We supply loading equipment to plants that feed machine tools and stack finished parts. We need a two-axis gantry loading manipulator: it stands on two columns and moves a gripper along and up and down.

1. Volume: 120 a year, built to order.
2. Payload 100 kg including the gripper, at 1,000 mm/s along and 600 mm/s vertically.
3. Working travel: at least 1,600 mm along. The tool face must go from level with the column heads to at least 750 mm below them.
4. Our columns are 200 mm square at 2,700 mm centres. Each has a 320 mm square head plate with four M16 clearance holes on 250 mm (along) x 140 mm, and two 12 mm dowels 250 mm apart on the centre line.
5. Room: at most 1,900 mm above the column heads and 650 mm front to back, at any position. Mass at most 500 kg without gripper.
6. Existing grippers fix with four M12 on a 116 mm circle (along and across the gantry) and two dowels, 8 mm at (-58, -20) from its centre and 10 mm at (58, 20). They need air and signals at the tool face.
7. Return to a taught position within 0.5 mm.
8. A loaded gripper must stay up when power or air fails, even with one holding device out of action.
9. Supply: 220 V three-phase and air at 6 bar. Drives and controller stand in our own cabinet.
10. Two shifts a day in a machine hall with oil mist and fine chips, but no coolant jets. Lubricating it and changing a cable must not mean dismantling an axis.
11. Cost aim: 8,000 US dollars, without columns, gripper and cabinet.
12. The maker is a general machine builder with turning, milling (small and portal), sheet-metal, sawing, welding, heat-treatment and painting capacity. Foundries, extruders, plastics moulders, gear cutters and the usual component suppliers are within reach.

**Design reasoning**

## What the load does to the gantry

The payload is 100 kg, and I allow 65 kg for the vertical member with its fittings, so the vertical drive holds about 1,620 N. I plan 2 m/s² on both axes. With the rotors counted, X then moves 345 kg and Z 530 kg.

The hard case is an emergency stop along X with the tool at its lowest. The tool face is then 1,173 mm below the lowest guide, and I take the payload's centre 200 mm lower still. Every bit of play is magnified there.

## One beam or two, and which section

| Choice | Taken | Alternative, and why it loses |
|---|---|---|
| Beams | One, with the ram behind it | Two 200 mm beams with a 188 mm bracket between them take 588 mm before clearances and cable chain. The limit is 650, and the frame needs twice the tube |
| Section | 200 x 200 x 10 box | An open H-section of 200 has about 1/116 of the torsional stiffness |
| Vertical axis | One rigid ram, 1,500 mm | A telescope is lower, but needs more guides and a second drive stage. The headroom doesn't ask for it |
| X drive | Rack and pinion | A 32 mm ball screw over 2,300 mm whips near 800 rpm (15.1e7 x 28 / 2,300²). With a 20 mm lead it must turn 3,000 |
| Z drive | Rack and pinion | A belt would make one flexible strand carry the load |

The ram's axis lies 235 mm behind the beam's centre, so torsion decides the section. Ram and payload twist the beam with 1,620 N x 0.235 m = 380 N m. Half of it goes to each foot over 1,350 mm, which twists the box 0.05 mrad, or 0.04 mm at the lowest tool position. The H-section would give up to about 5 mm.

Sag is small as well: 2,570 N at mid-span (carriage, ram and payload, 262 kg) gives F L³ / 48 E I = 0.11 mm.

## Straight seats on a welded frame

A raw tube isn't flat enough for profile rails. I weld two pads on its roof and mill them to 7 mm after stress relief. The front pad keeps a ridge 3.5 mm high: the front rail bears on one side of it and the X rack on the other, so one holding sets both.

The feet are milled first. The frame then stands on them while both pads are cut, carried as it is in use. At 3,000 mm long it needs the portal mill.

Two size 20 rails, 146 mm apart, carry six blocks. Ram and payload put about 1.4 kN on the worst block at rest (270 N direct, 870 N from the overhang behind the beam, 260 N from the offset along it). The hardest stop along X tips the carriage with about 1,060 N m, which adds 1,060 / 0.262 / 2 = 2 kN. The block is rated at 17.8 kN.

## A ram that sets its own bracket

The ram is a 100 x 100 x 10 tube with a rail on each side, in grooves 3 mm deep. Accelerating 100 kg at 2 m/s² bends it by 200 x 1,173³ / (3 x 210,000 x 4.25e6) = 0.12 mm at the lowest position, and by about 0.2 with the payload's overhang and the ram's own mass.

Four blocks, 176 mm apart in height, stay in a bracket of bolted plates. If both cheeks were fixed, any width error would load the balls. So only the left cheek is located, by a shoulder and two dowels. The right cheek stands where the ram's blocks put it, and is then tightened.

In an emergency stop the X brake's 2,500 N slow 345 kg at 7.2 m/s². Each lower block then sees (720 N x 1,549 mm + 470 N x 585 mm) / 176 mm / 2, about 4 kN, again against 17.8 kN.

## Force on each axis

Both axes use the same motor: 4 N m up to 3,000 rpm, 1.2 kW above that, with an 8 N m brake. One type in 240 pieces a year serves the cost aim. Only the keys in its sockets differ between the axes. With like plugs, a swap during service could let X's command open Z's brake, so each power and encoder plug fits one motor only.

| | X | Z |
|---|---|---|
| Reducer, pinion | 10:1, 30 teeth, 200 mm a turn | 30:1, 40 teeth, 266.7 mm a turn |
| Motor speed at full speed | 3,000 rpm | 4,050 rpm |
| Needed | 345 x 2 = 690 N | 1,620 N steady; 1,620 + 530 x 2 = 2,680 N to start upward |
| Rated | 4 x 10 / 0.0318 x 0.95 = 1,190 N | 4 x 30 / 0.0424 x 0.92 = 2,600 N; 1,840 N at full speed |
| Peak limit | 2,400 N | 3,900 N |

Z therefore accelerates less near its top upward speed. At peak, the overhung pinion loads the front output bearing with 2.7 times its tooth forces of 3.9 and 1.5 kN, and the helix's thrust adds 1.7 kN: √(10.5² + 5.8²) = 12 kN, against a static rating of 54 kN. The reducer must also pass 3,900 x 0.0424 = 165 N m; the supplier has to confirm that.

Each gearbox sits on a plate with 3 mm slots, and push and pull screws set the mesh to 0.08 mm backlash.

## Holding the load and stopping at the ends

The Z brake holds 8 x 30 / 0.0424, over 5,600 N. Two spring-closed, air-opened clamps grip the ram's rails with 1,500 N each. Either system alone holds 1,620 N.

X needs 1² / (2 x 2,400 / 345) = 72 mm to stop, plus 5 mm while the drive answers. Its limit switches act 80 mm before the buffers. On Z they act 50 mm before the lower end and 25 mm before the upper. The buffers are small, and meant only for a creeping axis.

## Pieces and how they are made

At 120 a year, laser-cut plate and sawn bar need no patterns or dies. That rules out a cast bracket and serves the cost aim. Grinding isn't among the maker's listed trades, so it must be bought in or replaced by milling.

| Pieces | Material | Process |
|---|---|---|
| Beam, ram | S235 tube | Sawn, welded with their pads, stress relieved, milled |
| Feet, foot gussets, end caps, diaphragms | S235 | Laser-cut, welded; soles milled |
| Rail and rack pads | S235 | Flat bar, welded, milled in place |
| Carriage plate, bracket base and walls, tool flange | S235 | Laser-cut, ground, drilled |
| Gearbox plates | S235 | Laser-cut, faced, pilot bored H7 |
| Cheeks | S235 | Bright flat, milled |
| Stops, strikers, small holders | S235 | Mostly sawn flat, drilled |
| Chain tray and upright | DC01 | Laser-cut, folded |
| Pinion washers | C45 | Turned |
| Rails, racks, pinions, motors, gearboxes, clamps, chains | Various | Bought |

## Eight lines through two chains

Two motor cables, two encoder cables, a switch trunk, tool signals and two air hoses start at a panel behind the beam. They cross the tube, run through the X chain and lie in an open slot in the bracket's base, with the chain arm as its lid. Chain crossbars snap open, so a worn lead lifts out with its plug on. Tool air and signals go on through the Z chain and down inside the ram.

## Building and servicing it

1. Weld, stress relieve and machine the frame and the ram.
2. Fit X rails, rack, blocks, end stops and carriage plate.
3. On the bench, build the bracket round the ram: left cheek first, right cheek set by the blocks.
4. Lower this unit onto the carriage and prop the ram.
5. Fit both drives and set their mesh, then switches, chains, lines and flange.
6. Test brakes and clamps, then remove the prop.

All ten blocks are greased from nipples on the outside. Felt pinions oil both racks, and each comes out with two screws.

## Check against the brief

| Target | Verdict |
|---|---|
| 100 kg at 1,000 and 600 mm/s | Met by the drive sums; reducer torque to be confirmed |
| 1,600 mm along | Met: 1,800 between soft limits |
| Column-head level to 750 mm below | Met: 15 above to 840 below |
| Column and gripper interfaces | Met: feet at 2,700 centres with M16 threads on 250 x 140 and 12 mm dowel holes 250 apart; flange with four M12 on 116, dowel holes of 8 at (-58, -20) and 10 at (58, 20), an air outlet and a 12-pole socket |
| Height 1,900 mm | Met: about 1,680, at the top of the Z chain with the ram up |
| Depth 650 mm | Met: about 565, from chain tray to switch cables |
| Mass 500 kg | Met by estimate: 440; weigh the first one |
| Return within 0.5 mm | To be tested. X backlash is about 0.08 + 31.8 x 0.00145 = 0.13 mm |
| Load stays up | Met by calculation; test each system alone |
| 220 V, 6 bar | Met: 220 V motors, clamps that open at 6 bar, and a panel to connect the buyer's cabinet |
| Lubrication and cable change | Met; for the two tool lines the tool flange comes off, but no axis |
| Two shifts in mist and chips | Open, for want of covers (see below). The life of guides, racks and reducers must be worked out for the working cycle, then tested |
| 8,000 dollars | Not costed; the parts list must be priced before release. One motor type, plate and bar parts and a single beam serve it |

Weak spots that stay open:

- Rails and racks have no covers, only wipers on the blocks and oiling felts. Chips can lodge in the teeth, so covers must be added, unless a run among such chips shows that they aren't needed.
- The 8.8 mm motor cables bend at 67 mm and the 5.8 mm tool cable at 43.5 mm, only about 7.5 diameters. Where they lie still, the motor cables bend at 30 mm. Cables rated for these radii have to be named, or the bends widened.

One need is missed. It could hurt someone, and must be met before release:

- A full-speed run past the limit switches carries 345 x 1² / 2 = 173 J on X and 530 x 0.6² / 2 = 95 J on Z, too much for the small buffers. Both axes need shock absorbers at their ends, sized for this with the drive's push and the ram's weight added, and stops that bear their force. Over a stroke of 25 mm that makes 173 + 2,400 x 0.025 = 233 J on X, and 95 + (3,900 + 1,620) x 0.025 = 233 J on Z going down, or 9.3 kN on average. The stroke, the room for it and the stops' fixings have still to be worked out.

The model that follows doesn't have these absorbers and stops yet.

design.py (build123d, millimetres) builds the pieces and their assembly, and ends with product, the parts list, where each made piece names the folder of its shop programs. Part 1 of 4:

FILE: design.py
"""Two-axis gantry loader: a carriage runs along a welded box beam and lifts a ram, both by rack and pinion."""
import math
from typing import NamedTuple

from build123d import *


UP, DOWN, RIGHT, LEFT, BACK, FRONT = (0, 0, 1), (0, 0, -1), (1, 0, 0), (-1, 0, 0), (0, 1, 0), (0, -1, 0)
BASED = (Align.CENTER, Align.CENTER, Align.MIN)
SIDES = (-1, 1)

# ---------------------------------------------------------------- sizes: standard parts
PITCH = {5: 0.8, 6: 1, 8: 1.25, 10: 1.5, 12: 1.75, 16: 2}  # ISO 261 coarse
CLEARANCE = {5: 5.5, 6: 6.6, 8: 9, 10: 11}  # ISO 273 medium
COUNTERBORE = {5: 10, 6: 11, 8: 14, 10: 18}  # for ISO 4762 heads
CAP_HEAD = {5: (8.5, 4), 6: (10, 5), 8: (13, 6), 10: (16, 8)}  # ISO 4762: head, key
BUTTON_HEAD = {5: (9.5, 2.75, 3), 6: (10.5, 3.3, 4), 8: (14, 4.4, 5)}  # ISO 7380: head, height, key
SUNK_HEAD = {5: (11.2, 3)}  # ISO 10642: head, key
NUT_M5 = (5, 8, 4.7)  # ISO 4032: thread, flats, height
DRILL_POINT = 0.3  # height of a 118 degree point, in diameters
DOWEL_D, DOWEL_TIGHT = 6, 5.97  # ISO 2338 m6, and the hole that it is pressed into
RAIL_W, RAIL_H, RAIL_WAIST, RAIL_LEAD = 20, 17.5, 14.6, 1  # profile rail, size 20
RAIL_HOLE, RAIL_HEAD, RAIL_SINK, RAIL_CAP_D, RAIL_CAP_T = 6, 9.5, 8.5, 9.6, 2.5
GUIDE_H, GUIDE_GAP, GUIDE_W, GUIDE_STEEL, GUIDE_L = 30, 4.6, 44, 50.5, 77.5  # its block
GUIDE_HOLES, GUIDE_THREAD, GUIDE_PLAY = (36, 32), 6, 0.03
# Each block is greased through the top port of one end cap, from a nipple on the outside of the plate that it is screwed to
GREASE_PORT, GREASE_BORE, PORT_RING, PORT_RING_ROOM = 32, 4, (5, 1.5), 1.2
GREASE_WELL, WELL_DEPTH, NIPPLE_THREAD = 18, 12, 8  # for a nipple DIN 71412 A M6; the well takes a coupler of 15
MODULE, PRESSURE_ANGLE, TOOTH_PITCH, BACKLASH = 2, 20, 20 / 3, 0.08  # helical, 19.53 degrees: three teeth in 20 mm
HELIX = math.acos(math.pi * MODULE / TOOTH_PITCH)
FLANK = math.atan(math.tan(math.radians(PRESSURE_ANGLE)) / math.cos(HELIX))
RACK_S, RACK_HOLE_Y, RACK_SINK = 24, 9, 7
RACK_LINE = RACK_S - MODULE
X_TEETH, Z_TEETH, FELT_TEETH = 30, 40, 18
X_RADIUS, Z_RADIUS, FELT_RADIUS = (teeth * TOOTH_PITCH / math.tau for teeth in (X_TEETH, Z_TEETH, FELT_TEETH))

# ---------------------------------------------------------------- sizes: beam
BEAM_Z = 410  # underside of the beam, over the face of the tool flange
BEAM_L, BEAM_S, BEAM_R, END_CAP_T = 3000, 200, 15, 6
BEAM_WALL = 10
BEAM_TOP = BEAM_Z + BEAM_S
DIAPHRAGM_T, DIAPHRAGM_GAP, DIAPHRAGM_CLIP, DIAPHRAGM_HOLE = 8, 1, 15, 60  # it slides in on the raw tube's floor, and is welded along floor and sides
FOOT_S, FOOT_T = 300, 15
FOOT_X = (BEAM_L - FOOT_S) / 2
FOOT_BOLTS, FOOT_DOWEL = (250, 140), 12  # four M16 and two dowels from below, through the head plate on both sides of a 200 square column
RIB_T, RIB_H, RIB_FOOT, RIB_TOP, RIB_PITCH = 12, 185, 46, 24, 200
RAIL_Y, X_RAIL_L, X_RAIL_PITCH = 73, 2380, 60
PAD_T, RIDGE_H, FRONT_PAD_W, REAR_PAD_W, PAD_EDGE = 7, 3.5, 60, 25, 12  # as milled after welding
SEAT_Z = BEAM_TOP + PAD_T
X_RACK_L, X_RACK_PITCH, X_RACK_BACK, X_RACK_DOWELS = 2320, 125, -49, 2125
STOP_X, STOP_Y, STOP_SIZE, STOP_SCREWS = 1205, 14, (30, 80, 40), 52
X_BUFFER_D, Z_BUFFER_D, BUFFER_L, BUFFER_STUD, X_BUFFER_H = 25, 18, 20, 6, 20
TRAY_L = 1160  # the one long tray is made as two like lengths, butted
TRAY_W, TRAY_T, TRAY_BACK, TRAY_LIP, TRAY_Z = 88, 2, 32, 16, BEAM_Z + 91
TRAY_SCREW_H, TRAY_SCREW_PITCH, TRAY_SCREW_COUNT, TRAY_NOTCH = 22, 250, 5, 52
INLET_X, INLET_Z, INLET_D = 1137, BEAM_Z + 116, 40  # cables pass into the beam
BUSH_BORE, BUSH_RIM, BUSH_T, BUSH_BARB = 36, 2.5, 2, 3
PANEL_SIZE, PANEL_SCREWS, HAND_HOLE, HAND_HOLE_PITCH, PORT_PITCH, EARTH_H = (210, 120, 6), (190, 100), 90, 100, 42, 50  # on the back of the beam
FLAG_SIZE, FLAG_SCREWS, SWITCH_GAP = (100, 16, 6), 70, 2  # a limit flag covers its switch until the buffer is flat

# ---------------------------------------------------------------- sizes: carriage
PLATE_X, PLATE_Y, PLATE_T = (-245, 155), (-104, 120), 24
PLATE_Z = SEAT_Z + GUIDE_H
PLATE_TOP = PLATE_Z + PLATE_T
X_BLOCK_MID, X_BLOCK_PITCH = -25, 131
# The lines leave the chain through a notch in the plate and lie in a slot of the bracket's base, whose lid is the chain arm
DUCT_X, DUCT_END, DUCT_R, NOTCH_END, NOTCH_DEPTH = (-121, -59), 114, 11, -36, 13
STRIKER_SIZE, STRIKER_Y, STRIKER_SCREWS = (20, 50, 28), 16, 28
X_RANGE = (-(STOP_X - BUFFER_L) - PLATE_X[0], STOP_X - BUFFER_L - PLATE_X[1])
X_DRIVE = (96, X_RACK_BACK + RACK_LINE + X_RADIUS)
X_OPENING, Z_OPENING = 82, 102  # the pinions pass through
MOUNT_T, MOUNT_PLAY = 14, 3
X_MOUNT_W, X_MOUNT_Y, X_MOUNT_SCREWS = 104, (-103, 72), [(x, y) for x in (-40, 40) for y in (-80, 63)]
Z_MOUNT_SIZE, Z_MOUNT_SCREWS = (112, 172), [(-47, 72), (47, 72), (-47, -72), (0, -72), (47, -72)]
ADJUSTER_SIZE, ADJUSTER_SCREWS, ADJUSTER_GAP, PUSH_AT, PULL_AT = (104, 20, 14), 86, 6, -6, 18
X_FELT_X, FELT_HATCH, X_HOLDER_SIZE, X_HOLDER_SCREWS = -167, 50, (56, 90, 6), 70  # the X felt lifts out through the deck on its holder
Z_FELT_DROP, Z_HOLDER_SIZE, Z_HOLDER_SCREWS = 25, (45, 35, 14), 28  # the Z felt hangs under the base on its holder
X_SWITCH_X, X_SWITCH_Z, SWITCH_PITCH = -225, BEAM_Z + 148, 24
SWITCH_PLATE_SIZE, SWITCH_PLATE_SCREWS = (40, 152, 6), 22
ARM_X, ARM_W, ARM_T = -96, 48, 4
ARM_LID_W, ARM_BACK, ARM_SCREWS, ARM_SCREW_Y = 94, 48, (78, 116), -26

# ---------------------------------------------------------------- sizes: ram (heights from its lower end)
FLANGE_S, FLANGE_T = 200, 14
RAM_X, RAM_Y, RAM_Z = -108, 235, FLANGE_T
RAM_L, RAM_S, RAM_R = 1500, 100, 15
RAM_WALL, SEAT_DEPTH, SEAT_PLAY = 10, 3, 0.5  # the rails, the socket plates and the cap lie on faces milled so deep
RACK_PAD_T, RACK_PAD_Y = 4, (-4, 26)  # welded under the rack and milled; it keeps the pinion 5 off the raw tube
SPIGOT_L, REGISTER_PLAY, REGISTER_W, REGISTER_DEPTH, REGISTER_R = 2, 0.1, 10, 3, 3.5  # the tube's milled end stands in a groove of the flange
SEAT = RAM_S / 2 - SEAT_DEPTH
Z_RAIL_Y, Z_RAIL_L, Z_RAIL_TOP, Z_RAIL_PITCH, Z_RAIL_END = -20, 1360, 1447, 80, 30  # rails and rack of the ram are drilled to order
Z_RACK_L, Z_RACK_TOP, Z_RACK_BACK, Z_RACK_PITCH = 1340, 1421, -37, 250 / 3
END_BLOCK_H, END_BLOCK_T = 22, 25
RAM_STOP_SIZE, RAM_STOP_Y, RAM_STOP_TOP, RAM_STOP_SCREWS, SPARE_STOP_H, SPARE_HOLE_H = (25, 65, 25), 23, 262, 30, 1292, 88
CAP_SIDE_SIZE, CAP_LID_T, CAP_GAP, CAP_SCREWS, CAP_LID_SCREWS = (114, 55, 22), 12, 3, (50, 26), 84
CAP_MID = RAM_L + CAP_GAP - CAP_SIDE_SIZE[1] / 2
LID_HOLE_X, LID_HOLE_D = -26, 24
SOCKET_H, SOCKET_SIDE_W, SOCKET_SIDE_T, SOCKET_FACE_T, SOCKET_SCREWS, SOCKET_FEET = 60, 92, 28, 18, (50, 28), 76
TOOL_PCD, TOOL_DOWEL_Y, TOOL_DOWELS = 116, 20, (8, 10)  # four M12, and two unlike H7 holes so that a gripper fits one way only
TOOL_PORTS, PLUG_ROOM = 30, (24, 9)  # signals and air inside the ram; the plug's coupling nut has a recess

# ---------------------------------------------------------------- sizes: Z bracket (from the ram's axis, but the base's outline, screws and dowels from the carriage's origin; heights from the deck)
BASE_T, BASE_LEFT, BASE_RIGHT, BASE_WAIST, BASE_TAIL = 14, -225, 42, (2, 45, 125), 16
DECK = PLATE_TOP + BASE_T
BASE_SCREWS = [(-156, -73), (-156, 73), (-30, -73), (-30, 73), (-30, 0), (28, -73)]
BASE_DOWELS, BASE_OPENING = [(-212, -85), (-38, 105)], (156, -82, 60)
TOWER_H, WALL_T, CHEEK_T, CHEEK_Y = 265, 19, 25, (-85, 65)
CHEEK_PAD, CHEEK_RIB = 2, (6, 4)  # the blocks' raised seat, and the shoulder that sets the left pair upright
CHEEK_X = SEAT + GUIDE_H + CHEEK_PAD
TOWER_X = CHEEK_X + CHEEK_T
FRONT_Y = CHEEK_Y[0] - WALL_T
WALL_SCREW_X, FRONT_SCREW_H, BACK_SCREW_H, WALL_FEET = 88, (24, 116, 201), (50, 130, 210), 100
CHEEK_FEET, CHEEK_DOWELS = (-57, 25), (-73, 55)
Z_BLOCK_H = (43, 219)
CLAMP_SIZE, CLAMP_SCREWS, CLAMP_H, CLAMP_PORT_D = (94, 66, 25), (56, 32), sum(Z_BLOCK_H) / 2, 14  # one on each rail
BAR_Y, BAR_H, BAR_LEG, BAR_T = (15, 63), (51, 257), (38, 11), 25
BAR_SCREWS = [(46, 23), (26, 80), (26, 187), (46, 241)]
Z_RANGE = (DECK + BAR_H[1] + BUFFER_L - (RAM_Z + CAP_MID - CAP_SIDE_SIZE[1] / 2), DECK + BAR_H[0] - BUFFER_L - (RAM_Z + RAM_STOP_TOP))
GUSSET_T, GUSSET_L, GUSSET_H, GUSSET_NOSE, GUSSET_TOP = 15, 175, 246, 58, 14
GUSSET_WINDOW, GUSSET_FEET, GUSSET_SCREWS = (12, 56, 32, 140), (26, 86, 156), [(171, 40), (226, 15)]  # screws: height, grip
Z_DRIVE = (Z_RACK_BACK + RACK_LINE + Z_RADIUS, 166)
Z_SWITCH_H, BOX_AT, BOX_SIZE, BOX_SCREWS = 216, (-22, 120), (84, 36, 50), 100
LUBE_AT, LUBE_D, LUBE_L, LUBE_SCREWS = (62, 150), 44, 80, 56
UPRIGHT_T, UPRIGHT_W, UPRIGHT_H, UPRIGHT_DEPTH, UPRIGHT_ARM = 3, 88, (171, 446), 39, 65
UPRIGHT_TAB, UPRIGHT_SCREWS = 128, (112, 35)

# ---------------------------------------------------------------- sizes: drives (from the gearbox's or the motor's flange face)
PILOT_D, PILOT_L, GEAR_PCD, GEAR_FLANGE_T = 80, 4, 100, 10  # 90 frame planetary output
SHAFT_D, SHAFT_SHOULDER, SHAFT_L, JOURNAL_D = 25, 19, 53, 35
KEY_SIZE, KEY_SEAT, KEYWAY = (28, 8, 7), 4, 3.3  # DIN 6885 A
PINION_FACE, PINION_HUB, PINION_RECESS, PINION_L = 25, 48, 34, {"X": 48, "Z": 44}
PINION_BORE_L = SHAFT_L - SHAFT_SHOULDER + 1
WASHER_D, WASHER_T, WASHER_CHAMFER = 32, 4, 0.5
RING_D, SUN_D, PLANET_Z, PLANET_PIN = 68, 7.5, (51, 65), 12  # pitch circles of the 10:1 stage
PLANET_ORBIT, STAGE_TOP = (RING_D + SUN_D) / 4, 67
PLANETARY_RATIO, BEVEL_RATIO, CARRIER_T = 10, 3, 6
OUTPUT_BEARING, OUTPUT_BEARING_Z, CUP_W, CUP_SHOULDER = (35, 62, 18), (4, 44), 14, 54  # two 32007 taper rollers, back to back between these heights
INPUT_BEARING = (30, 47, 9)  # 6906
SEAL_D, SEAL_W = 52, 7  # DIN 3760 A
X_GEAR_FLANGE, X_GEAR_BODY, X_GEAR_ADAPTER, X_GEAR_H = 94, 80, 112, (71, 98, 119)
Z_GEAR_FLANGE, Z_GEAR_HEAD, Z_GEAR_AXIS, Z_GEAR_H, Z_GEAR_CHAMFER = 90, 82, 107, (48, 83, 91), 20
MOTOR_S, MOTOR_L, MOTOR_FLANGE_T, MOTOR_CAP_H = 110, 100, 12, 28
MOTOR_CLIP, FLANGE_CLIP, MOTOR_GROOVES, CORNER_GROOVE = 29, 10, (6, 18), 9
MOTOR_COVER, TIE_PCD, SEAM, X_GEAR_SEAM = 14, 98, 0.8, 24
MOTOR_PILOT, MOTOR_PCD, MOTOR_SHAFT = 95, 130, (19, 40)  # short 110 frame servo, shaft to IEC 60072
STATOR_D, ROTOR_D, AIR_GAP, STACK_START, STACK_L = 96, 64, 0.5, 19, 50
FRONT_BEARING, REAR_BEARING = (20, 47, 14), (15, 35, 11)  # 6204 and 6202
MOTOR_CAP_D, MOTOR_CAP_FOOT, POWER_H, SIGNAL_H, BOSS_L = 50, (62, 6), 60, 116, 8
POWER_PLUG, SIGNAL_PLUG = (17, 22), (12, 16)  # thread, body
PLUG_TURN, PLUG_KEY, PLUG_PLAY = {"X": 180, "Z": 0}, (1.8, 1.4, 3), 0.1  # a plug's keys: along the radius, across, deep
FELT_FACE, FELT_COLLAR, FELT_AXLE, FELT_PLAY = 22, 6, 10, 0.2


class Chain(NamedTuple):
    """A drag chain. Its frame stands at the fixed pivot, with x toward the bend and z toward the returning run."""
    frame: Plane
    links: int
    pitch: float
    height: float
    radius: float
    end: float  # x of the moving pivot
    sense: int  # how its axis moves that pivot


CHAIN_W, CHAIN_CHEEK, CHAIN_GAP, CHAIN_BAR, CHAIN_PIN, CHAIN_STOP = 77, 3.6, 0.3, (20, 4), 16, 12.5
CHAIN_INSIDE = CHAIN_W - 4 * CHAIN_CHEEK - 2 * CHAIN_GAP
X_CHAIN = Chain(Plane((1100, -145.5, TRAY_Z + TRAY_T + 18 + CHAIN_GAP), LEFT, UP), 55, 46, 36, 67, 1248, -1)
Z_CHAIN = Chain(Plane((RAM_X - 140, RAM_Y, DECK + 433), UP, RIGHT), 24, 43, 33, 43.5, 455, 1)
ANCHOR_L, ANCHOR_SCREWS, ANCHOR_FLOOR, X_TOW_L, X_TOW_GRIP, Z_TOW_FOOT = 56, (36, 40), 5, 88, 6.5, (30, 54, 4)
Z_TOW_LOCK = 38  # the Z tow bracket reaches so far up the back of the last link, so that the standing loop can't tip over the cap
RELIEF_LINKS, RELIEF_L, RELIEF_SQUEEZE, RELIEF_SLIT, RELIEF_Z = {"X": (2, X_CHAIN.links), "Z": (1,)}, 16, 0.6, 0.5, -7  # the links in which the lines are gripped
UPRIGHT_WEB = Z_CHAIN.frame.origin.X - Z_CHAIN.height / 2 - CHAIN_GAP - UPRIGHT_T
UPRIGHT_REACH = RAM_X - TOWER_X - UPRIGHT_WEB


# ---------------------------------------------------------------- holes
class Holes(NamedTuple):
    """Like holes: their mouths, and the way in which they run into the piece."""
    kind: str
    d: float
    depth: float
    at: list
    way: tuple = DOWN
    blind: bool = False
    pitch: float = 0
    head: tuple = ()  # counterbore: diameter, depth
    sink: float = 0  # countersink
    slot: tuple = ()  # from one end's centre to the other's

    @property
    def core(self):
        return round(self.d - {"tap": self.pitch - 0.001, "ream": 0.2}.get(self.kind, 0), 1)

    @property
    def drilled(self):
        return self.depth + 3 * self.pitch * self.blind


def plain(d, depth, at, way=DOWN, **more):
    return Holes("drill", d, depth, at, way, **more)


def tapped(m, depth, at, way=DOWN, blind=False, pitch=0):
    return Holes("tap", m, depth, at, way, blind, pitch or PITCH[m])


def reamed(d, depth, at, way=DOWN, blind=False):
    return Holes("ream", d, depth, at, way, blind)


def counterbored(m, depth, grip, at, way=DOWN, slot=()):
    return plain(CLEARANCE[m], depth, at, way, head=(COUNTERBORE[m], depth - grip), slot=slot)


def countersunk(m, depth, at, way=DOWN):
    return plain(CLEARANCE[m], depth, at, way, sink=SUNK_HEAD[m][0])


def grease_holes(at, depth, well=0):
    """The nipple's thread, sunk in a well if it has one, and the passage down to a block's port."""
    return {"grease passages": plain(GREASE_BORE, depth, at, head=(GREASE_WELL, well) if well else ()),
            "nipples": tapped(6, NIPPLE_THREAD, [(x, y, z - well) for x, y, z in at], blind=True)}


def row(pitch, count, middle=0):
    return [middle + pitch * (k - (count - 1) / 2) for k in range(count)]


def pair(pitch, middle=0):
    return row(pitch, 2, middle)


def grid(pitches, z, x=0, y=0):
    return [(u, v, z) for u in pair(pitches[0], x) for v in pair(pitches[1], y)]


def bolt_square(pcd, z):
    return grid((pcd / math.sqrt(2),) * 2, z)


def drill(*sets):
    """Cuts sets of holes in the part that is being built."""
    for h in sets:
        if h.slot:
            for d, depth in ((h.d, h.depth), h.head):
                with BuildSketch(Plane.XY.offset(h.at[0][2]), mode=Mode.PRIVATE) as slots:
                    with Locations(*[p[:2] for p in h.at]):
                        SlotCenterToCenter(math.hypot(*h.slot), d, rotation=90 * bool(h.slot[1]))
                extrude(slots.sketch, -depth, mode=Mode.SUBTRACT)
            continue
        with Locations(*[Plane(p, z_dir=-Vector(h.way)) for p in h.at]):
            if h.head:
                CounterBoreHole(h.d / 2, h.head[0] / 2, h.head[1], h.depth)
            elif h.sink:
                CounterSinkHole(h.d / 2, h.sink / 2, h.depth, 90)
            else:
                Hole(h.d / 2, h.depth)
            if h.blind:
                Hole(h.core / 2, h.drilled)
                with Locations((0, 0, -h.drilled)):
                    Cone(0, h.core / 2, DRILL_POINT * h.core, align=(Align.CENTER, Align.CENTER, Align.MAX), mode=Mode.SUBTRACT)


def round_bar(d, z0, z1, mode=Mode.ADD):
    with Locations((0, 0, z0)):
        Cylinder(d / 2, z1 - z0, align=BASED, mode=mode)


def slab(xs, ys, zs, mode=Mode.ADD):
    with Locations(tuple(sum(span) / 2 for span in (xs, ys, zs))):
        Box(*(abs(b - a) for a, b in (xs, ys, zs)), mode=mode)


def prism(sketch, z0, z1, mode=Mode.ADD):
    extrude(sketch.moved(Pos(Z=z0)), z1 - z0, dir=UP, mode=mode)


def outline(corners):
    """A flat face through (x, y) or (x, y, corner radius)."""
    with BuildSketch() as face:
        Polygon(*[c[:2] for c in corners], align=None)
        for x, y, *radius in corners:
            if radius:
                fillet(face.vertices().sort_by_distance((x, y, 0))[0], radius[0])
    return face.sketch


def clipped_square(side, clip):
    with BuildSketch() as face:
        Rectangle(side, side)
        chamfer(face.vertices(), clip)
    return face.sketch


def drilled_block(size, holes):
    with BuildPart() as block:
        Box(*size, align=BASED)
        drill(*holes.values())
    return block.part


# ---------------------------------------------------------------- hole patterns that two pieces share
X_RAIL_HOLES = row(X_RAIL_PITCH, 40)
X_RACK_HOLES, X_RACK_PINS = row(X_RACK_PITCH, 19), pair(X_RACK_DOWELS)
X_RACK_Y = X_RACK_BACK + RACK_HOLE_Y
X_BLOCKS = [(x, s * RAIL_Y) for x in row(X_BLOCK_PITCH, 3, X_BLOCK_MID) for s in SIDES]
X_PORT_SIDES = [way for way in (-1, 1, -1) for _ in SIDES]  # the end at which each block has its port
X_NIPPLES = [(x + way * GREASE_PORT, y) for (x, y), way in zip(X_BLOCKS, X_PORT_SIDES)]
Z_NIPPLE_H = (Z_BLOCK_H[0] + GREASE_PORT, Z_BLOCK_H[1] - GREASE_PORT)
# The limit switches answer a braking distance before the buffers. At full speed, load and peak force, with the rotors counted, X (345 kg) stops in 72,
# and Z (530 kg) in 42 going down and 17 going up; the drives take 5 ms to answer. The soft limits lie 5 inside the switches.
X_LIMIT, Z_LIMIT, HOME_AHEAD = 80, (50, 25), 40
X_TRIPS = ((X_RANGE[0] + X_LIMIT, -1), (X_RANGE[0] + X_LIMIT + HOME_AHEAD, -1), (X_RANGE[1] - X_LIMIT, 1))  # where each switch answers, and which way its flag runs on
Z_TRIPS = ((Z_RANGE[1] - Z_LIMIT[1], 1), (Z_RANGE[1] - Z_LIMIT[1] - HOME_AHEAD, 1), (Z_RANGE[0] + Z_LIMIT[0], -1))
X_FLAGS = [(X_SWITCH_X + trip + way * FLAG_SIZE[0] / 2, z) for (trip, way), z in zip(X_TRIPS, row(SWITCH_PITCH, 3, X_SWITCH_Z))]
Z_FLAGS = [(x, DECK + Z_SWITCH_H - RAM_Z - trip - way * FLAG_SIZE[0] / 2) for (trip, way), x in zip(Z_TRIPS, row(SWITCH_PITCH, 3))]
Z_RAIL_HOLES = [Z_RAIL_END + k * Z_RAIL_PITCH for k in range(17)]  # from the rail's top
Z_RACK_HOLES, Z_RACK_PINS = row(Z_RACK_PITCH, 16), pair(14 * Z_RACK_PITCH)
Z_RACK_MID, Z_RACK_X = Z_RACK_TOP - Z_RACK_L / 2, Z_RACK_BACK + RACK_HOLE_Y
# A rack comes with two pin holes; one dowel sets it lengthwise, so that it is free to grow
X_RACK_PIN, Z_RACK_PIN = X_RACK_PINS[0], Z_RACK_MID - Z_RACK_PINS[0]
RAM_STOP_MID = RAM_STOP_TOP - RAM_STOP_SIZE[1] / 2
STRIKERS = (PLATE_X[0] + STRIKER_SIZE[0] / 2, PLATE_X[1] - STRIKER_SIZE[0] / 2)
X_ADJUSTER_Y = X_DRIVE[1] + X_MOUNT_Y[1] + ADJUSTER_GAP + ADJUSTER_SIZE[1] / 2
Z_ADJUSTER_X = Z_DRIVE[0] - Z_MOUNT_SIZE[0] / 2 - ADJUSTER_GAP - ADJUSTER_SIZE[1] / 2
X_FELT = (X_FELT_X, X_RACK_BACK + RACK_LINE + FELT_RADIUS)
Z_FELT = (Z_RACK_BACK + RACK_LINE + FELT_RADIUS, -BASE_T - Z_FELT_DROP)
OUT_OF_MESH = 2.25 * MODULE
X_HATCH = (X_FELT[0], X_FELT[1] + OUT_OF_MESH / 2)
ARM_FEET = [p[:2] for p in grid(ARM_SCREWS, 0, sum(DUCT_X) / 2, ARM_SCREW_Y)]
GUSSET_X, CHEEK_MID = TOWER_X - GUSSET_T / 2, TOWER_X - CHEEK_T / 2
UPRIGHT_SCREW_H = pair(UPRIGHT_SCREWS[1], UPRIGHT_H[0] + UPRIGHT_ARM / 2)
SWITCH_PLATE_MID = PLATE_TOP - 1 - SWITCH_PLATE_SIZE[1] / 2
PORT_THREADS = {"clamp air": (12, 1), "tool air": (14, 1), "tool signals": (16, 1.5), "switches": (16, 1.5),
                "Z encoder": (16, 1.5), "X encoder": (16, 1.5), "Z power": (20, 1.5), "X power": (20, 1.5)}
PORT_PLACES = [p[:2] for x in pair(HAND_HOLE_PITCH) for p in grid((PORT_PITCH, PORT_PITCH), 0, x)][::-1]
PORTS = {name: (*at, *thread) for (name, thread), at in zip(PORT_THREADS.items(), PORT_PLACES)}  # on the connector panel: x, y, thread, pitch

# ---------------------------------------------------------------- beam weldment
HALF, INLET_H = BEAM_S / 2, INLET_Z - BEAM_Z - BEAM_S / 2
BEAM_HOLES = {
    "rails": tapped(5, BEAM_WALL, [(x, s * RAIL_Y, HALF) for s in SIDES for x in X_RAIL_HOLES]),
    "racks": tapped(6, BEAM_WALL, [(x, X_RACK_Y, HALF) for x in X_RACK_HOLES]),
    "rack dowel": reamed(DOWEL_TIGHT, BEAM_WALL, [(X_RACK_PIN, X_RACK_Y, HALF)]),
    "end stops": tapped(10, BEAM_WALL, [(s * (STOP_X + STOP_SIZE[0] / 2), y, HALF) for s in SIDES for y in pair(STOP_SCREWS, STOP_Y)]),
    "tray": tapped(5, BEAM_WALL, [(x, -HALF, TRAY_Z + TRAY_SCREW_H - BEAM_Z - HALF) for mid in pair(TRAY_L) for x in row(TRAY_SCREW_PITCH, TRAY_SCREW_COUNT, mid)], BACK),
    "feet": tapped(16, BEAM_WALL, [p for x in pair(2 * FOOT_X) for p in grid(FOOT_BOLTS, -HALF, x)], UP),
    "inlet": plain(INLET_D, BEAM_WALL, [(INLET_X, -HALF, INLET_H)], BACK),
    "hand holes": plain(HAND_HOLE, BEAM_WALL, [(x, HALF, 0) for x in pair(HAND_HOLE_PITCH, INLET_X)], FRONT),
    "earth": tapped(6, BEAM_WALL, [(INLET_X, HALF, EARTH_H)], FRONT),
    "panel": tapped(5, BEAM_WALL, [(x, HALF, z) for x, z, _ in grid(PANEL_SCREWS, 0, INLET_X)], FRONT),
    "flags": tapped(5, BEAM_WALL, [(x, HALF, z - BEAM_Z - HALF) for mid, z in X_FLAGS for x in pair(FLAG_SCREWS, mid)], FRONT)}


def box_section(side, wall, radius):
    with BuildSketch() as section:
        RectangleRounded(side, side, radius)
        RectangleRounded(side - 2 * wall, side - 2 * wall, radius - wall, mode=Mode.SUBTRACT)
    return section.sketch


def make_beam():
    with BuildPart() as beam:
        extrude(Plane.YZ * box_section(BEAM_S, BEAM_WALL, BEAM_R), BEAM_L / 2 - END_CAP_T, both=True)
        drill(*BEAM_HOLES.values())
    return beam.part


def make_end_cap():
    with BuildPart() as cap:
        with BuildSketch():
            RectangleRounded(BEAM_S, BEAM_S, BEAM_R)
        extrude(amount=END_CAP_T)
    return cap.part


def make_diaphragm():
    with BuildPart() as diaphragm:
        prism(clipped_square(BEAM_S - 2 * (BEAM_WALL + DIAPHRAGM_GAP), DIAPHRAGM_CLIP), 0, DIAPHRAGM_T)
        Hole(DIAPHRAGM_HOLE / 2)
    return diaphragm.part


FOOT_HOLES = {"bolts": tapped(16, FOOT_T, grid(FOOT_BOLTS, 0), UP), "dowels": reamed(FOOT_DOWEL, FOOT_T, [(x, 0, 0) for x in pair(FOOT_BOLTS[0])], UP)}


def make_foot():
    return drilled_block((FOOT_S, FOOT_S, FOOT_T), FOOT_HOLES)


def make_foot_gusset():
    with BuildPart() as gusset:
        prism(outline([(0, 0), (RIB_FOOT, 0), (RIB_TOP, RIB_H, 2), (0, RIB_H)]), 0, RIB_T)
    return gusset.part


RIDGE_Y = (RAIL_W / 2, X_RACK_BACK + RAIL_Y)  # the front rail bears on one side of this ridge and the rack on the other
REAR_PAD_HOLES = {"rail": tapped(5, PAD_T, [(x, 0, PAD_T) for x in X_RAIL_HOLES])}
FRONT_PAD_HOLES = REAR_PAD_HOLES | {
    "racks": tapped(6, PAD_T, [(x, X_RACK_Y + RAIL_Y, PAD_T) for x in X_RACK_HOLES]),
    "rack dowel": reamed(DOWEL_TIGHT, PAD_T, [(X_RACK_PIN, X_RACK_Y + RAIL_Y, PAD_T)])}


def ridged_pad(xs, ys, ridge, t, holes):
    with BuildPart() as pad:
        slab(xs, ys, (0, t))
        slab(xs, ridge, (0, t + RIDGE_H))
        drill(*holes.values())
    return pad.part


def make_front_pad():
    return ridged_pad(pair(X_RAIL_L), (-PAD_EDGE, FRONT_PAD_W - PAD_EDGE), RIDGE_Y, PAD_T, FRONT_PAD_HOLES)


def make_rear_pad():
    return drilled_block((X_RAIL_L, REAR_PAD_W, PAD_T), REAR_PAD_HOLES)


# ---------------------------------------------------------------- what is screwed to the beam
END_STOP_HOLES = {
    "screws": counterbored(10, STOP_SIZE[2], 29.5, [(0, y, STOP_SIZE[2]) for y in pair(STOP_SCREWS)]),
    "buffer": tapped(6, 8, [(-STOP_SIZE[0] / 2, 0, X_BUFFER_H)], RIGHT, blind=True)}


def make_end_stop():
    return drilled_block(STOP_SIZE, END_STOP_HOLES)


TRAY_HOLES = {
    "beam": plain(6.6, TRAY_T, [(x, -TRAY_T, TRAY_SCREW_H) for x in row(TRAY_SCREW_PITCH, TRAY_SCREW_COUNT)], BACK),
    "anchor": plain(CLEARANCE[5], TRAY_T, [(X_CHAIN.frame.origin.X + ANCHOR_SCREWS[0] - TRAY_L / 2, y, 0) for y in pair(ANCHOR_SCREWS[1], X_CHAIN.frame.origin.Y + HALF)], UP)}


def folded(path, thickness):
    """The section of a sheet whose middle follows the path, bent to an inner radius of one thickness."""
    with BuildSketch() as section:
        with BuildLine():
            FilletPolyline(*path, radius=1.5 * thickness)
        trace(line_width=thickness)
    return section.sketch


def make_tray():
    t = TRAY_T / 2
    with BuildPart() as tray:
        extrude(Plane.YZ * folded([(-t, TRAY_BACK), (-t, t), (t - TRAY_W, t), (t - TRAY_W, TRAY_LIP)], TRAY_T), TRAY_L / 2, both=True)
        slab((TRAY_L / 2 - TRAY_NOTCH, TRAY_L / 2), (-3 * TRAY_T, 0), (0, TRAY_BACK), Mode.SUBTRACT)  # room for the cable bush
        drill(*TRAY_HOLES.values())
    return tray.part


PANEL_HOLES = {
    "screws": plain(CLEARANCE[5], PANEL_SIZE[2], grid(PANEL_SCREWS, PANEL_SIZE[2])),
    "earth": plain(CLEARANCE[6], PANEL_SIZE[2], [(0, EARTH_H, PANEL_SIZE[2])]),
    **{name: tapped(m, PANEL_SIZE[2], [(x, y, PANEL_SIZE[2])], pitch=pitch) for name, (x, y, m, pitch) in PORTS.items()}}


def make_panel():
    return drilled_block(PANEL_SIZE, PANEL_HOLES)


FLAG_HOLES = {"screws": countersunk(5, FLAG_SIZE[2], [(x, 0, FLAG_SIZE[2]) for x in pair(FLAG_SCREWS)])}


def make_flag():
    return drilled_block(FLAG_SIZE, FLAG_HOLES)


# ---------------------------------------------------------------- carriage
PLATE_HOLES = {
    "bracket": tapped(8, PLATE_T, [(*p, PLATE_T) for p in BASE_SCREWS]),
    "dowels": reamed(DOWEL_TIGHT, PLATE_T, [(*p, PLATE_T) for p in BASE_DOWELS]),
    "blocks": counterbored(5, PLATE_T, 15, [p for block in X_BLOCKS for p in grid(GUIDE_HOLES, PLATE_T, *block)]),
    "drive": tapped(6, PLATE_T, [(X_DRIVE[0] + x, X_DRIVE[1] + y, PLATE_T) for x, y in X_MOUNT_SCREWS] + [(x, X_ADJUSTER_Y, PLATE_T) for x in pair(ADJUSTER_SCREWS, X_DRIVE[0])]),
    "strikers": tapped(6, PLATE_T, [(x, y, PLATE_T) for x in STRIKERS for y in pair(STRIKER_SCREWS, STRIKER_Y)]),
    **grease_holes([(*p, PLATE_T) for p in X_NIPPLES], PLATE_T),
    "switch plate": tapped(6, 12, [(x, PLATE_Y[1], PLATE_T / 2) for x in pair(SWITCH_PLATE_SCREWS, X_SWITCH_X)], FRONT, blind=True)}


def duct(end, past=0):
    """Open at the front, toward the chain."""
    front = PLATE_Y[0] - past
    return outline([(DUCT_X[0], front), (DUCT_X[1], front), (DUCT_X[1], end, DUCT_R), (DUCT_X[0], end, DUCT_R)])


def make_carriage_plate():
    with BuildPart() as plate:
        slab(PLATE_X, PLATE_Y, (0, PLATE_T))
        fillet(plate.edges().filter_by(Axis.Z), 2)
        with Locations(X_DRIVE):
            Hole(X_OPENING / 2)
        with Locations(X_HATCH):
            Hole(FELT_HATCH / 2)
        prism(duct(NOTCH_END), PLATE_T - NOTCH_DEPTH, PLATE_T, Mode.SUBTRACT)
        drill(*PLATE_HOLES.values())
    return plate.part


STRIKER_HOLES = {"screws": counterbored(6, STRIKER_SIZE[2], 17, [(0, y, STRIKER_SIZE[2]) for y in pair(STRIKER_SCREWS)])}


def make_striker():
    return drilled_block(STRIKER_SIZE, STRIKER_HOLES)


SWITCH_PLATE_HOLES = {
    "screws": plain(CLEARANCE[6], SWITCH_PLATE_SIZE[2], [(x, PLATE_Z + PLATE_T / 2 - SWITCH_PLATE_MID, SWITCH_PLATE_SIZE[2]) for x in pair(SWITCH_PLATE_SCREWS)]),
    "switches": tapped(12, SWITCH_PLATE_SIZE[2], [(0, z - SWITCH_PLATE_MID, SWITCH_PLATE_SIZE[2]) for _, z in X_FLAGS], pitch=1)}


def make_switch_plate():
    return drilled_block(SWITCH_PLATE_SIZE, SWITCH_PLATE_HOLES)


ARM_HOLES = {
    "deck": plain(CLEARANCE[6], ARM_T, [(x - ARM_X, y, ARM_T) for x, y in ARM_FEET]),
    "chain": plain(CLEARANCE[5], ARM_T, [(0, y, ARM_T) for y in pair(ANCHOR_SCREWS[1], X_CHAIN.frame.origin.Y)])}


def make_chain_arm():
    with BuildPart() as arm:
        slab(pair(ARM_W), (X_CHAIN.frame.origin.Y - CHAIN_W / 2, ARM_BACK), (0, ARM_T))
        slab(pair(ARM_LID_W, sum(DUCT_X) / 2 - ARM_X), (PLATE_Y[0], ARM_BACK), (0, ARM_T))
        fillet(arm.edges().filter_by(Axis.Z), 4)
        drill(*ARM_HOLES.values())
    return arm.part


X_HOLDER_HOLES = {
    "screws": plain(CLEARANCE[6], X_HOLDER_SIZE[2], [(0, y, X_HOLDER_SIZE[2]) for y in pair(X_HOLDER_SCREWS)]),
    "axle": tapped(FELT_AXLE, X_HOLDER_SIZE[2], [(0, X_FELT[1] - X_HATCH[1], X_HOLDER_SIZE[2])], pitch=1)}
Z_HOLDER_HOLES = {
    "screws": plain(CLEARANCE[6], Z_HOLDER_SIZE[1], [(x, -Z_HOLDER_SIZE[1] / 2, Z_HOLDER_SIZE[2] / 2) for x in pair(Z_HOLDER_SCREWS)], BACK),
    "axle": tapped(FELT_AXLE, Z_HOLDER_SIZE[2], [(0, Z_HOLDER_SIZE[1] / 2 - Z_FELT_DROP, Z_HOLDER_SIZE[2])], pitch=1)}


def make_x_felt_holder():
    with BuildPart() as holder:
        Box(*X_HOLDER_SIZE, align=BASED)
        fillet(holder.edges().filter_by(Axis.Z), 8)
        drill(*X_HOLDER_HOLES.values())
    return holder.part


def make_z_felt_holder():
    return drilled_block(Z_HOLDER_SIZE, Z_HOLDER_HOLES)


# ---------------------------------------------------------------- gearbox mounts
def mount_holes(screws, slot, pull, way):
    return {"slots": counterbored(6, MOUNT_T, 7, [(*p, MOUNT_T) for p in screws], slot=slot),
            "gearbox": counterbored(6, MOUNT_T, 7, bolt_square(GEAR_PCD, 0), UP),
            "pull": tapped(6, 12, [(*pull, MOUNT_T / 2)], way, blind=True)}


X_MOUNT_HOLES = mount_holes(X_MOUNT_SCREWS, (0, MOUNT_PLAY), (PULL_AT, X_MOUNT_Y[1]), FRONT)
Z_MOUNT_HOLES = mount_holes(Z_MOUNT_SCREWS, (MOUNT_PLAY, 0), (-Z_MOUNT_SIZE[0] / 2, PULL_AT), RIGHT)
X_MOUNT_WELLS = [(x - X_DRIVE[0], y - X_DRIVE[1]) for x, y in X_NIPPLES[-2:]]
PILOT_LEAD = 0.5


def mount(xs, ys, holes, wells=()):
    with BuildPart() as plate:
        slab(xs, ys, (0, MOUNT_T))
        Hole(PILOT_D / 2)  # H7, for the gearbox's pilot
        chamfer(plate.edges().filter_by(GeomType.CIRCLE).sort_by(Axis.Z)[-1], PILOT_LEAD)
        for well in wells:
            with Locations(well):
                Hole(GREASE_WELL / 2)
        drill(*holes.values())
    return plate.part


def make_x_mount():
    return mount(pair(X_MOUNT_W), X_MOUNT_Y, X_MOUNT_HOLES, X_MOUNT_WELLS)


def make_z_mount():
    return mount(pair(Z_MOUNT_SIZE[0]), pair(Z_MOUNT_SIZE[1]), Z_MOUNT_HOLES)


ADJUSTER_HOLES = {
    "screws": counterbored(6, ADJUSTER_SIZE[2], 7, [(x, 0, ADJUSTER_SIZE[2]) for x in pair(ADJUSTER_SCREWS)]),
    "pull": plain(CLEARANCE[6], ADJUSTER_SIZE[1], [(PULL_AT, ADJUSTER_SIZE[1] / 2, MOUNT_T / 2)], FRONT),
    "push": tapped(6, ADJUSTER_SIZE[1], [(PUSH_AT, ADJUSTER_SIZE[1] / 2, MOUNT_T / 2)], FRONT)}


def make_adjuster():
    return drilled_block(ADJUSTER_SIZE, ADJUSTER_HOLES)


def make_pinion_washer():
    with BuildPart() as washer:
        round_bar(WASHER_D, 0, WASHER_T)
        chamfer(washer.edges().filter_by(GeomType.CIRCLE).sort_by(Axis.Z)[-1], WASHER_CHAMFER)
        Hole(CLEARANCE[8] / 2)
    return washer.part


# ---------------------------------------------------------------- Z bracket
TOWER_FEET = ([(s * GUSSET_X, FRONT_Y - y) for s in SIDES for y in GUSSET_FEET] + [(s * CHEEK_MID, y) for s in SIDES for y in CHEEK_FEET]
              + [(x, y) for x in pair(WALL_FEET) for y in (CHEEK_Y[0] - WALL_T / 2, CHEEK_Y[1] + WALL_T / 2)])
BASE_HOLES = {
    "dowels": reamed(DOWEL_D, BASE_T, [(*p, BASE_T) for p in BASE_DOWELS]),
    "cheek dowels": reamed(DOWEL_TIGHT, BASE_T, [(RAM_X - CHEEK_MID, RAM_Y + y, BASE_T) for y in CHEEK_DOWELS]),
    "chain arm": tapped(6, BASE_T, [(*p, BASE_T) for p in ARM_FEET]),
    "X felt holder": tapped(6, BASE_T, [(X_HATCH[0], y, BASE_T) for y in pair(X_HOLDER_SCREWS, X_HATCH[1])]),
    "Z felt holder": tapped(6, BASE_T, [(x, RAM_Y + CHEEK_Y[0] - Z_HOLDER_SIZE[2] / 2, 0) for x in pair(Z_HOLDER_SCREWS, RAM_X + Z_FELT[0])], UP),
    "carriage": counterbored(8, BASE_T, 5.5, [(*p, BASE_T) for p in BASE_SCREWS]),
    "tower": counterbored(8, BASE_T, 5.5, [(RAM_X + x, RAM_Y + y, 0) for x, y in TOWER_FEET], UP)}


def make_bracket_base():
    back, (waist, near, far) = RAM_Y + CHEEK_Y[1] + WALL_T, BASE_WAIST
    with BuildPart() as base:
        prism(outline([(BASE_LEFT, PLATE_Y[0], 2), (BASE_RIGHT, PLATE_Y[0], 2), (BASE_RIGHT, near, 4), (waist, near, 8), (waist, far, 8), (BASE_TAIL, far, 4), (BASE_TAIL, back, 2), (BASE_LEFT, back, 2)]), 0, BASE_T)
        with BuildSketch():
            with Locations((RAM_X, RAM_Y + sum(BASE_OPENING[1:]) / 2)):
                RectangleRounded(BASE_OPENING[0], BASE_OPENING[2] - BASE_OPENING[1], 8)
            with Locations(X_HATCH):
                Circle(FELT_HATCH / 2)
            with Locations(*X_NIPPLES[:-2]):
                Circle(GREASE_WELL / 2)
        extrude(amount=BASE_T, mode=Mode.SUBTRACT)
        prism(duct(DUCT_END), 0, BASE_T, Mode.SUBTRACT)
        drill(*BASE_HOLES.values())
    return base.part


def wall_holes(heights):
    return {"cheeks": counterbored(8, WALL_T, 10, [(s * WALL_SCREW_X, h, WALL_T) for s in SIDES for h in heights]),
            "feet": tapped(8, 17, [(x, 0, WALL_T / 2) for x in pair(WALL_FEET)], BACK, blind=True)}


FRONT_HOLES = wall_holes(FRONT_SCREW_H) | {
    "drive": tapped(6, WALL_T, [(Z_DRIVE[0] + x, Z_DRIVE[1] + y, WALL_T) for x, y in Z_MOUNT_SCREWS] + [(Z_ADJUSTER_X, h, WALL_T) for h in pair(ADJUSTER_SCREWS, Z_DRIVE[1])]),
    "gussets": tapped(6, WALL_T, [(s * GUSSET_X, h, WALL_T) for s in SIDES for h, _ in GUSSET_SCREWS])}
BOX_EARS = [(x, BOX_AT[1]) for x in pair(BOX_SCREWS, BOX_AT[0])]
LUBE_EARS = [(LUBE_AT[0], LUBE_AT[1] - LUBE_SCREWS), (LUBE_AT[0], LUBE_AT[1] + LUBE_SCREWS)]
BACK_HOLES = wall_holes(BACK_SCREW_H) | {
    "box and lubricator": tapped(5, WALL_T, [(*p, WALL_T) for p in BOX_EARS + LUBE_EARS]),
    "switches": tapped(12, WALL_T, [(x, Z_SWITCH_H, WALL_T) for x in row(SWITCH_PITCH, 3)], pitch=1)}


def make_bracket_front():
    with BuildPart() as wall:
        slab(pair(2 * TOWER_X), (0, TOWER_H), (0, WALL_T))
        with Locations(Z_DRIVE):
            Hole(Z_OPENING / 2)
        drill(*FRONT_HOLES.values())
    return wall.part


def make_bracket_back():
    with BuildPart() as wall:
        slab(pair(2 * TOWER_X), (0, TOWER_H), (0, WALL_T))
        drill(*BACK_HOLES.values())
    return wall.part

def cheek_holes(s):
    """s is 1 for the right cheek and -1 for the left; each is drawn as seen from outside."""
    t, rail, inner = CHEEK_T, s * Z_RAIL_Y, WALL_SCREW_X - CHEEK_X
    return {"blocks": counterbored(5, t + CHEEK_PAD, 15, [p for h in Z_BLOCK_H for p in grid(GUIDE_HOLES[::-1], t, rail, h)] + grid(CLAMP_SCREWS[::-1], t, rail, CLAMP_H)),
            "clamp air": plain(CLAMP_PORT_D, t + CHEEK_PAD, [(rail, CLAMP_H, t)]),
            **grease_holes([(rail, h, t) for h in Z_NIPPLE_H], t + CHEEK_PAD, WELL_DEPTH),
            "stop bar": counterbored(6, t, 15, [(s * y, h, t) for y, h in BAR_SCREWS]),
            "front": tapped(8, 13, [(s * CHEEK_Y[0], h, inner) for h in FRONT_SCREW_H], (s, 0, 0), blind=True),
            "back": tapped(8, 13, [(s * CHEEK_Y[1], h, inner) for h in BACK_SCREW_H], (-s, 0, 0), blind=True),
            "feet": tapped(8, 17, [(s * y, 0, t / 2) for y in CHEEK_FEET], BACK, blind=True)}


# The left cheek is the datum, with its shoulder and dowels. The right one has neither: it stands where the ram's blocks put it, within the play of its screws.
RIGHT_CHEEK_HOLES = cheek_holes(1)
LEFT_CHEEK_HOLES = cheek_holes(-1) | {
    "dowels": reamed(DOWEL_D, 12, [(-y, 0, CHEEK_T / 2) for y in CHEEK_DOWELS], BACK, blind=True),
    "upright": tapped(6, 12, [(y, h, CHEEK_T) for y in pair(UPRIGHT_SCREWS[0]) for h in UPRIGHT_SCREW_H], blind=True)}
BLOCK_SEAT_Y = pair(GUIDE_W, Z_RAIL_Y)
CHEEK_RIB_Y = (BLOCK_SEAT_Y[0] - CHEEK_RIB[0], BLOCK_SEAT_Y[0])


def cheek(s, holes):
    with BuildPart() as plate:
        slab([s * y for y in CHEEK_Y], (0, TOWER_H), (0, CHEEK_T))
        slab([s * y for y in BLOCK_SEAT_Y], (0, TOWER_H), (-CHEEK_PAD, 0))
        if s < 0:
            slab([s * y for y in CHEEK_RIB_Y], (0, TOWER_H), (-CHEEK_PAD - CHEEK_RIB[1], 0))
        drill(*holes.values())
    return plate.part


def make_left_cheek():
    return cheek(-1, LEFT_CHEEK_HOLES)


def make_right_cheek():
    return cheek(1, RIGHT_CHEEK_HOLES)


def gusset_reach(h):
    return GUSSET_L + (GUSSET_TOP - GUSSET_L) * (h - GUSSET_NOSE) / (GUSSET_H - GUSSET_NOSE)


GUSSET_HOLES = {
    "feet": tapped(8, 17, [(x, 0, GUSSET_T / 2) for x in GUSSET_FEET], BACK, blind=True),
    **{name: counterbored(6, gusset_reach(h), grip, [(gusset_reach(h), h, GUSSET_T / 2)], LEFT) for name, (h, grip) in zip(("lower", "upper"), GUSSET_SCREWS)}}


def gusset_face(stock=0):
    """stock: what is left on the two seating edges for grinding."""
    with BuildSketch() as face:
        add(outline([(-stock, -stock), (GUSSET_L, -stock), (GUSSET_L, GUSSET_NOSE), (GUSSET_TOP, GUSSET_H), (-stock, GUSSET_H)]))
        near, far, low, high = GUSSET_WINDOW
        with Locations(((near + far) / 2, (low + high) / 2)):
            RectangleRounded(far - near, high - low, 4, mode=Mode.SUBTRACT)
    return face.sketch


def make_bracket_gusset():
    with BuildPart() as gusset:
        prism(gusset_face(), 0, GUSSET_T)
        drill(*GUSSET_HOLES.values())
    return gusset.part


BAR_HOLES = {"screws": tapped(6, BAR_T, [(y, h, BAR_T) for y, h in BAR_SCREWS])}


def make_stop_bar():
    (near, far), (low, high), (leg, toe) = BAR_Y, BAR_H, BAR_LEG
    with BuildPart() as bar:
        prism(outline([(near, low), (leg, low, 5.5), (leg, toe), (far, toe), (far, high), (near, high)]), 0, BAR_T)
        drill(*BAR_HOLES.values())
    return bar.part


UPRIGHT_L = UPRIGHT_H[1] - UPRIGHT_H[0]
UPRIGHT_HOLES = {
    "cheek": plain(CLEARANCE[6], UPRIGHT_T, [(UPRIGHT_REACH - UPRIGHT_T, y, h - UPRIGHT_H[0]) for y in pair(UPRIGHT_SCREWS[0]) for h in UPRIGHT_SCREW_H], RIGHT),
    "grease gun": plain(GREASE_WELL, UPRIGHT_T, [(0, Z_RAIL_Y, Z_NIPPLE_H[1] - UPRIGHT_H[0])], RIGHT),
    "anchor": plain(CLEARANCE[5], UPRIGHT_T, [(0, y, Z_CHAIN.frame.origin.Z - ANCHOR_SCREWS[0] - DECK - UPRIGHT_H[0]) for y in pair(ANCHOR_SCREWS[1])], RIGHT)}


def make_upright():
    t = UPRIGHT_T / 2
    half = [(UPRIGHT_REACH - t, UPRIGHT_TAB / 2), (UPRIGHT_REACH - t, UPRIGHT_W / 2 - t), (t, UPRIGHT_W / 2 - t)]
    with BuildPart() as upright:
        prism(folded(half + [(x, -y) for x, y in half[::-1]], UPRIGHT_T), 0, UPRIGHT_L)
        slab((UPRIGHT_DEPTH, UPRIGHT_REACH), pair(UPRIGHT_TAB), (UPRIGHT_ARM, UPRIGHT_L), Mode.SUBTRACT)
        drill(*UPRIGHT_HOLES.values())
    return upright.part


# ---------------------------------------------------------------- ram
FACE, SEAT_WALL = RAM_S / 2, RAM_WALL - SEAT_DEPTH
RAIL_SEAT = (Z_RAIL_Y - RAIL_W / 2, Z_RAIL_Y + RAIL_W / 2 + SEAT_PLAY)
SOCKET_LAND, CAP_LAND = (-SPIGOT_L, SOCKET_H + SEAT_PLAY), (CAP_MID - CAP_SIDE_SIZE[1] / 2 - SEAT_PLAY, RAM_L)
RAM_LANDS = {BACK: (SOCKET_LAND, CAP_LAND), FRONT: (SOCKET_LAND,), LEFT: (SOCKET_LAND, CAP_LAND), RIGHT: (SOCKET_LAND, CAP_LAND)}
RACK_PAD_X = (-Z_RACK_L / 2 - END_BLOCK_H, Z_RACK_L / 2)  # along the rack, downward
RACK_PAD_HOLES = {
    "rack and end block": tapped(6, RACK_PAD_T, [(x, RACK_HOLE_Y, RACK_PAD_T) for x in Z_RACK_HOLES] + [(RACK_PAD_X[0] + END_BLOCK_H / 2, RACK_S / 2, RACK_PAD_T)]),
    "rack dowel": reamed(DOWEL_TIGHT, RACK_PAD_T, [(Z_RACK_PINS[0], RACK_HOLE_Y, RACK_PAD_T)])}
SOCKET_GRID = [p[:2] for p in grid(SOCKET_SCREWS, 0, 0, SOCKET_H / 2)]


def ram_side_holes(s):
    stops, way = [h for mid in (RAM_STOP_MID, SPARE_STOP_H) for h in pair(RAM_STOP_SCREWS, mid)], (-s, 0, 0)
    return {"rail": tapped(5, SEAT_WALL, [(s * SEAT, Z_RAIL_Y, Z_RAIL_TOP - h) for h in Z_RAIL_HOLES], way),
            "stops": tapped(6, RAM_WALL, [(s * FACE, RAM_STOP_Y, h) for h in (SPARE_HOLE_H, *stops)], way),
            "cap": tapped(6, SEAT_WALL, [(s * SEAT, *p[:2]) for p in grid(CAP_SCREWS, 0, 0, CAP_MID)], way),
            "socket": tapped(8, SEAT_WALL, [(s * SEAT, *p) for p in SOCKET_GRID], way)}


RAM_HOLES = {
    **{f"{side} {name}": holes for side, s in zip(("left", "right"), SIDES) for name, holes in ram_side_holes(s).items()},
    "rack and end block": tapped(6, RAM_WALL, [(Z_RACK_BACK + y, -FACE, Z_RACK_MID - x) for x, y, _ in RACK_PAD_HOLES["rack and end block"].at], BACK),
    "rack dowel": reamed(DOWEL_TIGHT, RAM_WALL, [(Z_RACK_X, -FACE, Z_RACK_PIN)], BACK),
    "front socket": tapped(8, SEAT_WALL, [(x, -SEAT, h) for x, h in SOCKET_GRID], BACK),
    "back socket": tapped(8, SEAT_WALL, [(x, SEAT, h) for x, h in SOCKET_GRID], FRONT),
    "flags": tapped(5, RAM_WALL, [(x, FACE, h) for x, mid in Z_FLAGS for h in pair(FLAG_SCREWS, mid)], FRONT)}


def make_ram():
    with BuildPart() as ram:
        prism(box_section(RAM_S, RAM_WALL, RAM_R), -SPIGOT_L, RAM_L)
        for out, lands in RAM_LANDS.items():
            with Locations(Plane((0, 0, 0), UP, out)):
                for land in lands:
                    slab(land, pair(RAM_S), (SEAT, FACE), Mode.SUBTRACT)
        for s in SIDES:
            slab((s * SEAT, s * FACE), RAIL_SEAT, (0, RAM_L), Mode.SUBTRACT)
        drill(*RAM_HOLES.values())
    return ram.part


def make_rack_pad():
    return ridged_pad(RACK_PAD_X, RACK_PAD_Y, (RACK_PAD_Y[0], 0), RACK_PAD_T, RACK_PAD_HOLES)


END_BLOCK_SIZE = (RACK_S, END_BLOCK_H, END_BLOCK_T)
END_BLOCK_HOLES = {"screw": counterbored(6, END_BLOCK_T, 13, [(0, 0, END_BLOCK_T)])}


def make_rack_end_block():
    return drilled_block(END_BLOCK_SIZE, END_BLOCK_HOLES)


RAM_STOP_HOLES = {
    "screws": counterbored(6, RAM_STOP_SIZE[2], 17, [(0, h, RAM_STOP_SIZE[2]) for h in pair(RAM_STOP_SCREWS)]),
    "buffer": tapped(6, 8, [(0, RAM_STOP_SIZE[1] / 2, RAM_STOP_SIZE[2] / 2)], FRONT, blind=True)}


def make_ram_stop():
    return drilled_block(RAM_STOP_SIZE, RAM_STOP_HOLES)


CAP_SIDE_HOLES = {
    "ram": counterbored(6, CAP_SIDE_SIZE[2], 13, grid(CAP_SCREWS, CAP_SIDE_SIZE[2])),
    "lid": tapped(6, 13, [(x, CAP_SIDE_SIZE[1] / 2, CAP_SIDE_SIZE[2] / 2) for x in pair(CAP_LID_SCREWS)], FRONT, blind=True),
    "buffer": tapped(6, 8, [(x, -CAP_SIDE_SIZE[1] / 2, CAP_SIDE_SIZE[2] - Z_BUFFER_D / 2) for x in pair(CAP_LID_SCREWS)], BACK, blind=True)}


def make_cap_side():
    return drilled_block(CAP_SIDE_SIZE, CAP_SIDE_HOLES)


LID_SIZE = (2 * (SEAT + CAP_SIDE_SIZE[2]), CAP_SIDE_SIZE[0], CAP_LID_T)
Z_TOW_X = Z_CHAIN.frame.origin.X + 2 * Z_CHAIN.radius - RAM_X
LID_HOLES = {
    "sides": counterbored(6, CAP_LID_T, 5.5, grid((2 * SEAT + CAP_SIDE_SIZE[2], CAP_LID_SCREWS), CAP_LID_T)),
    "chain": tapped(5, CAP_LID_T, [(Z_TOW_X + Z_TOW_FOOT[0], y, CAP_LID_T) for y in pair(Z_TOW_FOOT[1])]),
    "cables": plain(LID_HOLE_D, CAP_LID_T, [(LID_HOLE_X, 0, CAP_LID_T)])}


def make_cap_lid():
    return drilled_block(LID_SIZE, LID_HOLES)


def socket_holes(t, grip):
    return {"ram": counterbored(8, t, grip, grid(SOCKET_SCREWS, t)), "flange": tapped(8, 17, [(x, -SOCKET_H / 2, t / 2) for x in pair(SOCKET_FEET)], BACK, blind=True)}


SOCKET_SIDE_SIZE, SOCKET_FACE_SIZE = (SOCKET_SIDE_W, SOCKET_H, SOCKET_SIDE_T), (RAM_S, SOCKET_H, SOCKET_FACE_T)
SOCKET_SIDE_HOLES, SOCKET_FACE_HOLES = socket_holes(SOCKET_SIDE_T, 17), socket_holes(SOCKET_FACE_T, 8)


def make_socket_side():
    return drilled_block(SOCKET_SIDE_SIZE, SOCKET_SIDE_HOLES)


def make_socket_face():
    return drilled_block(SOCKET_FACE_SIZE, SOCKET_FACE_HOLES)
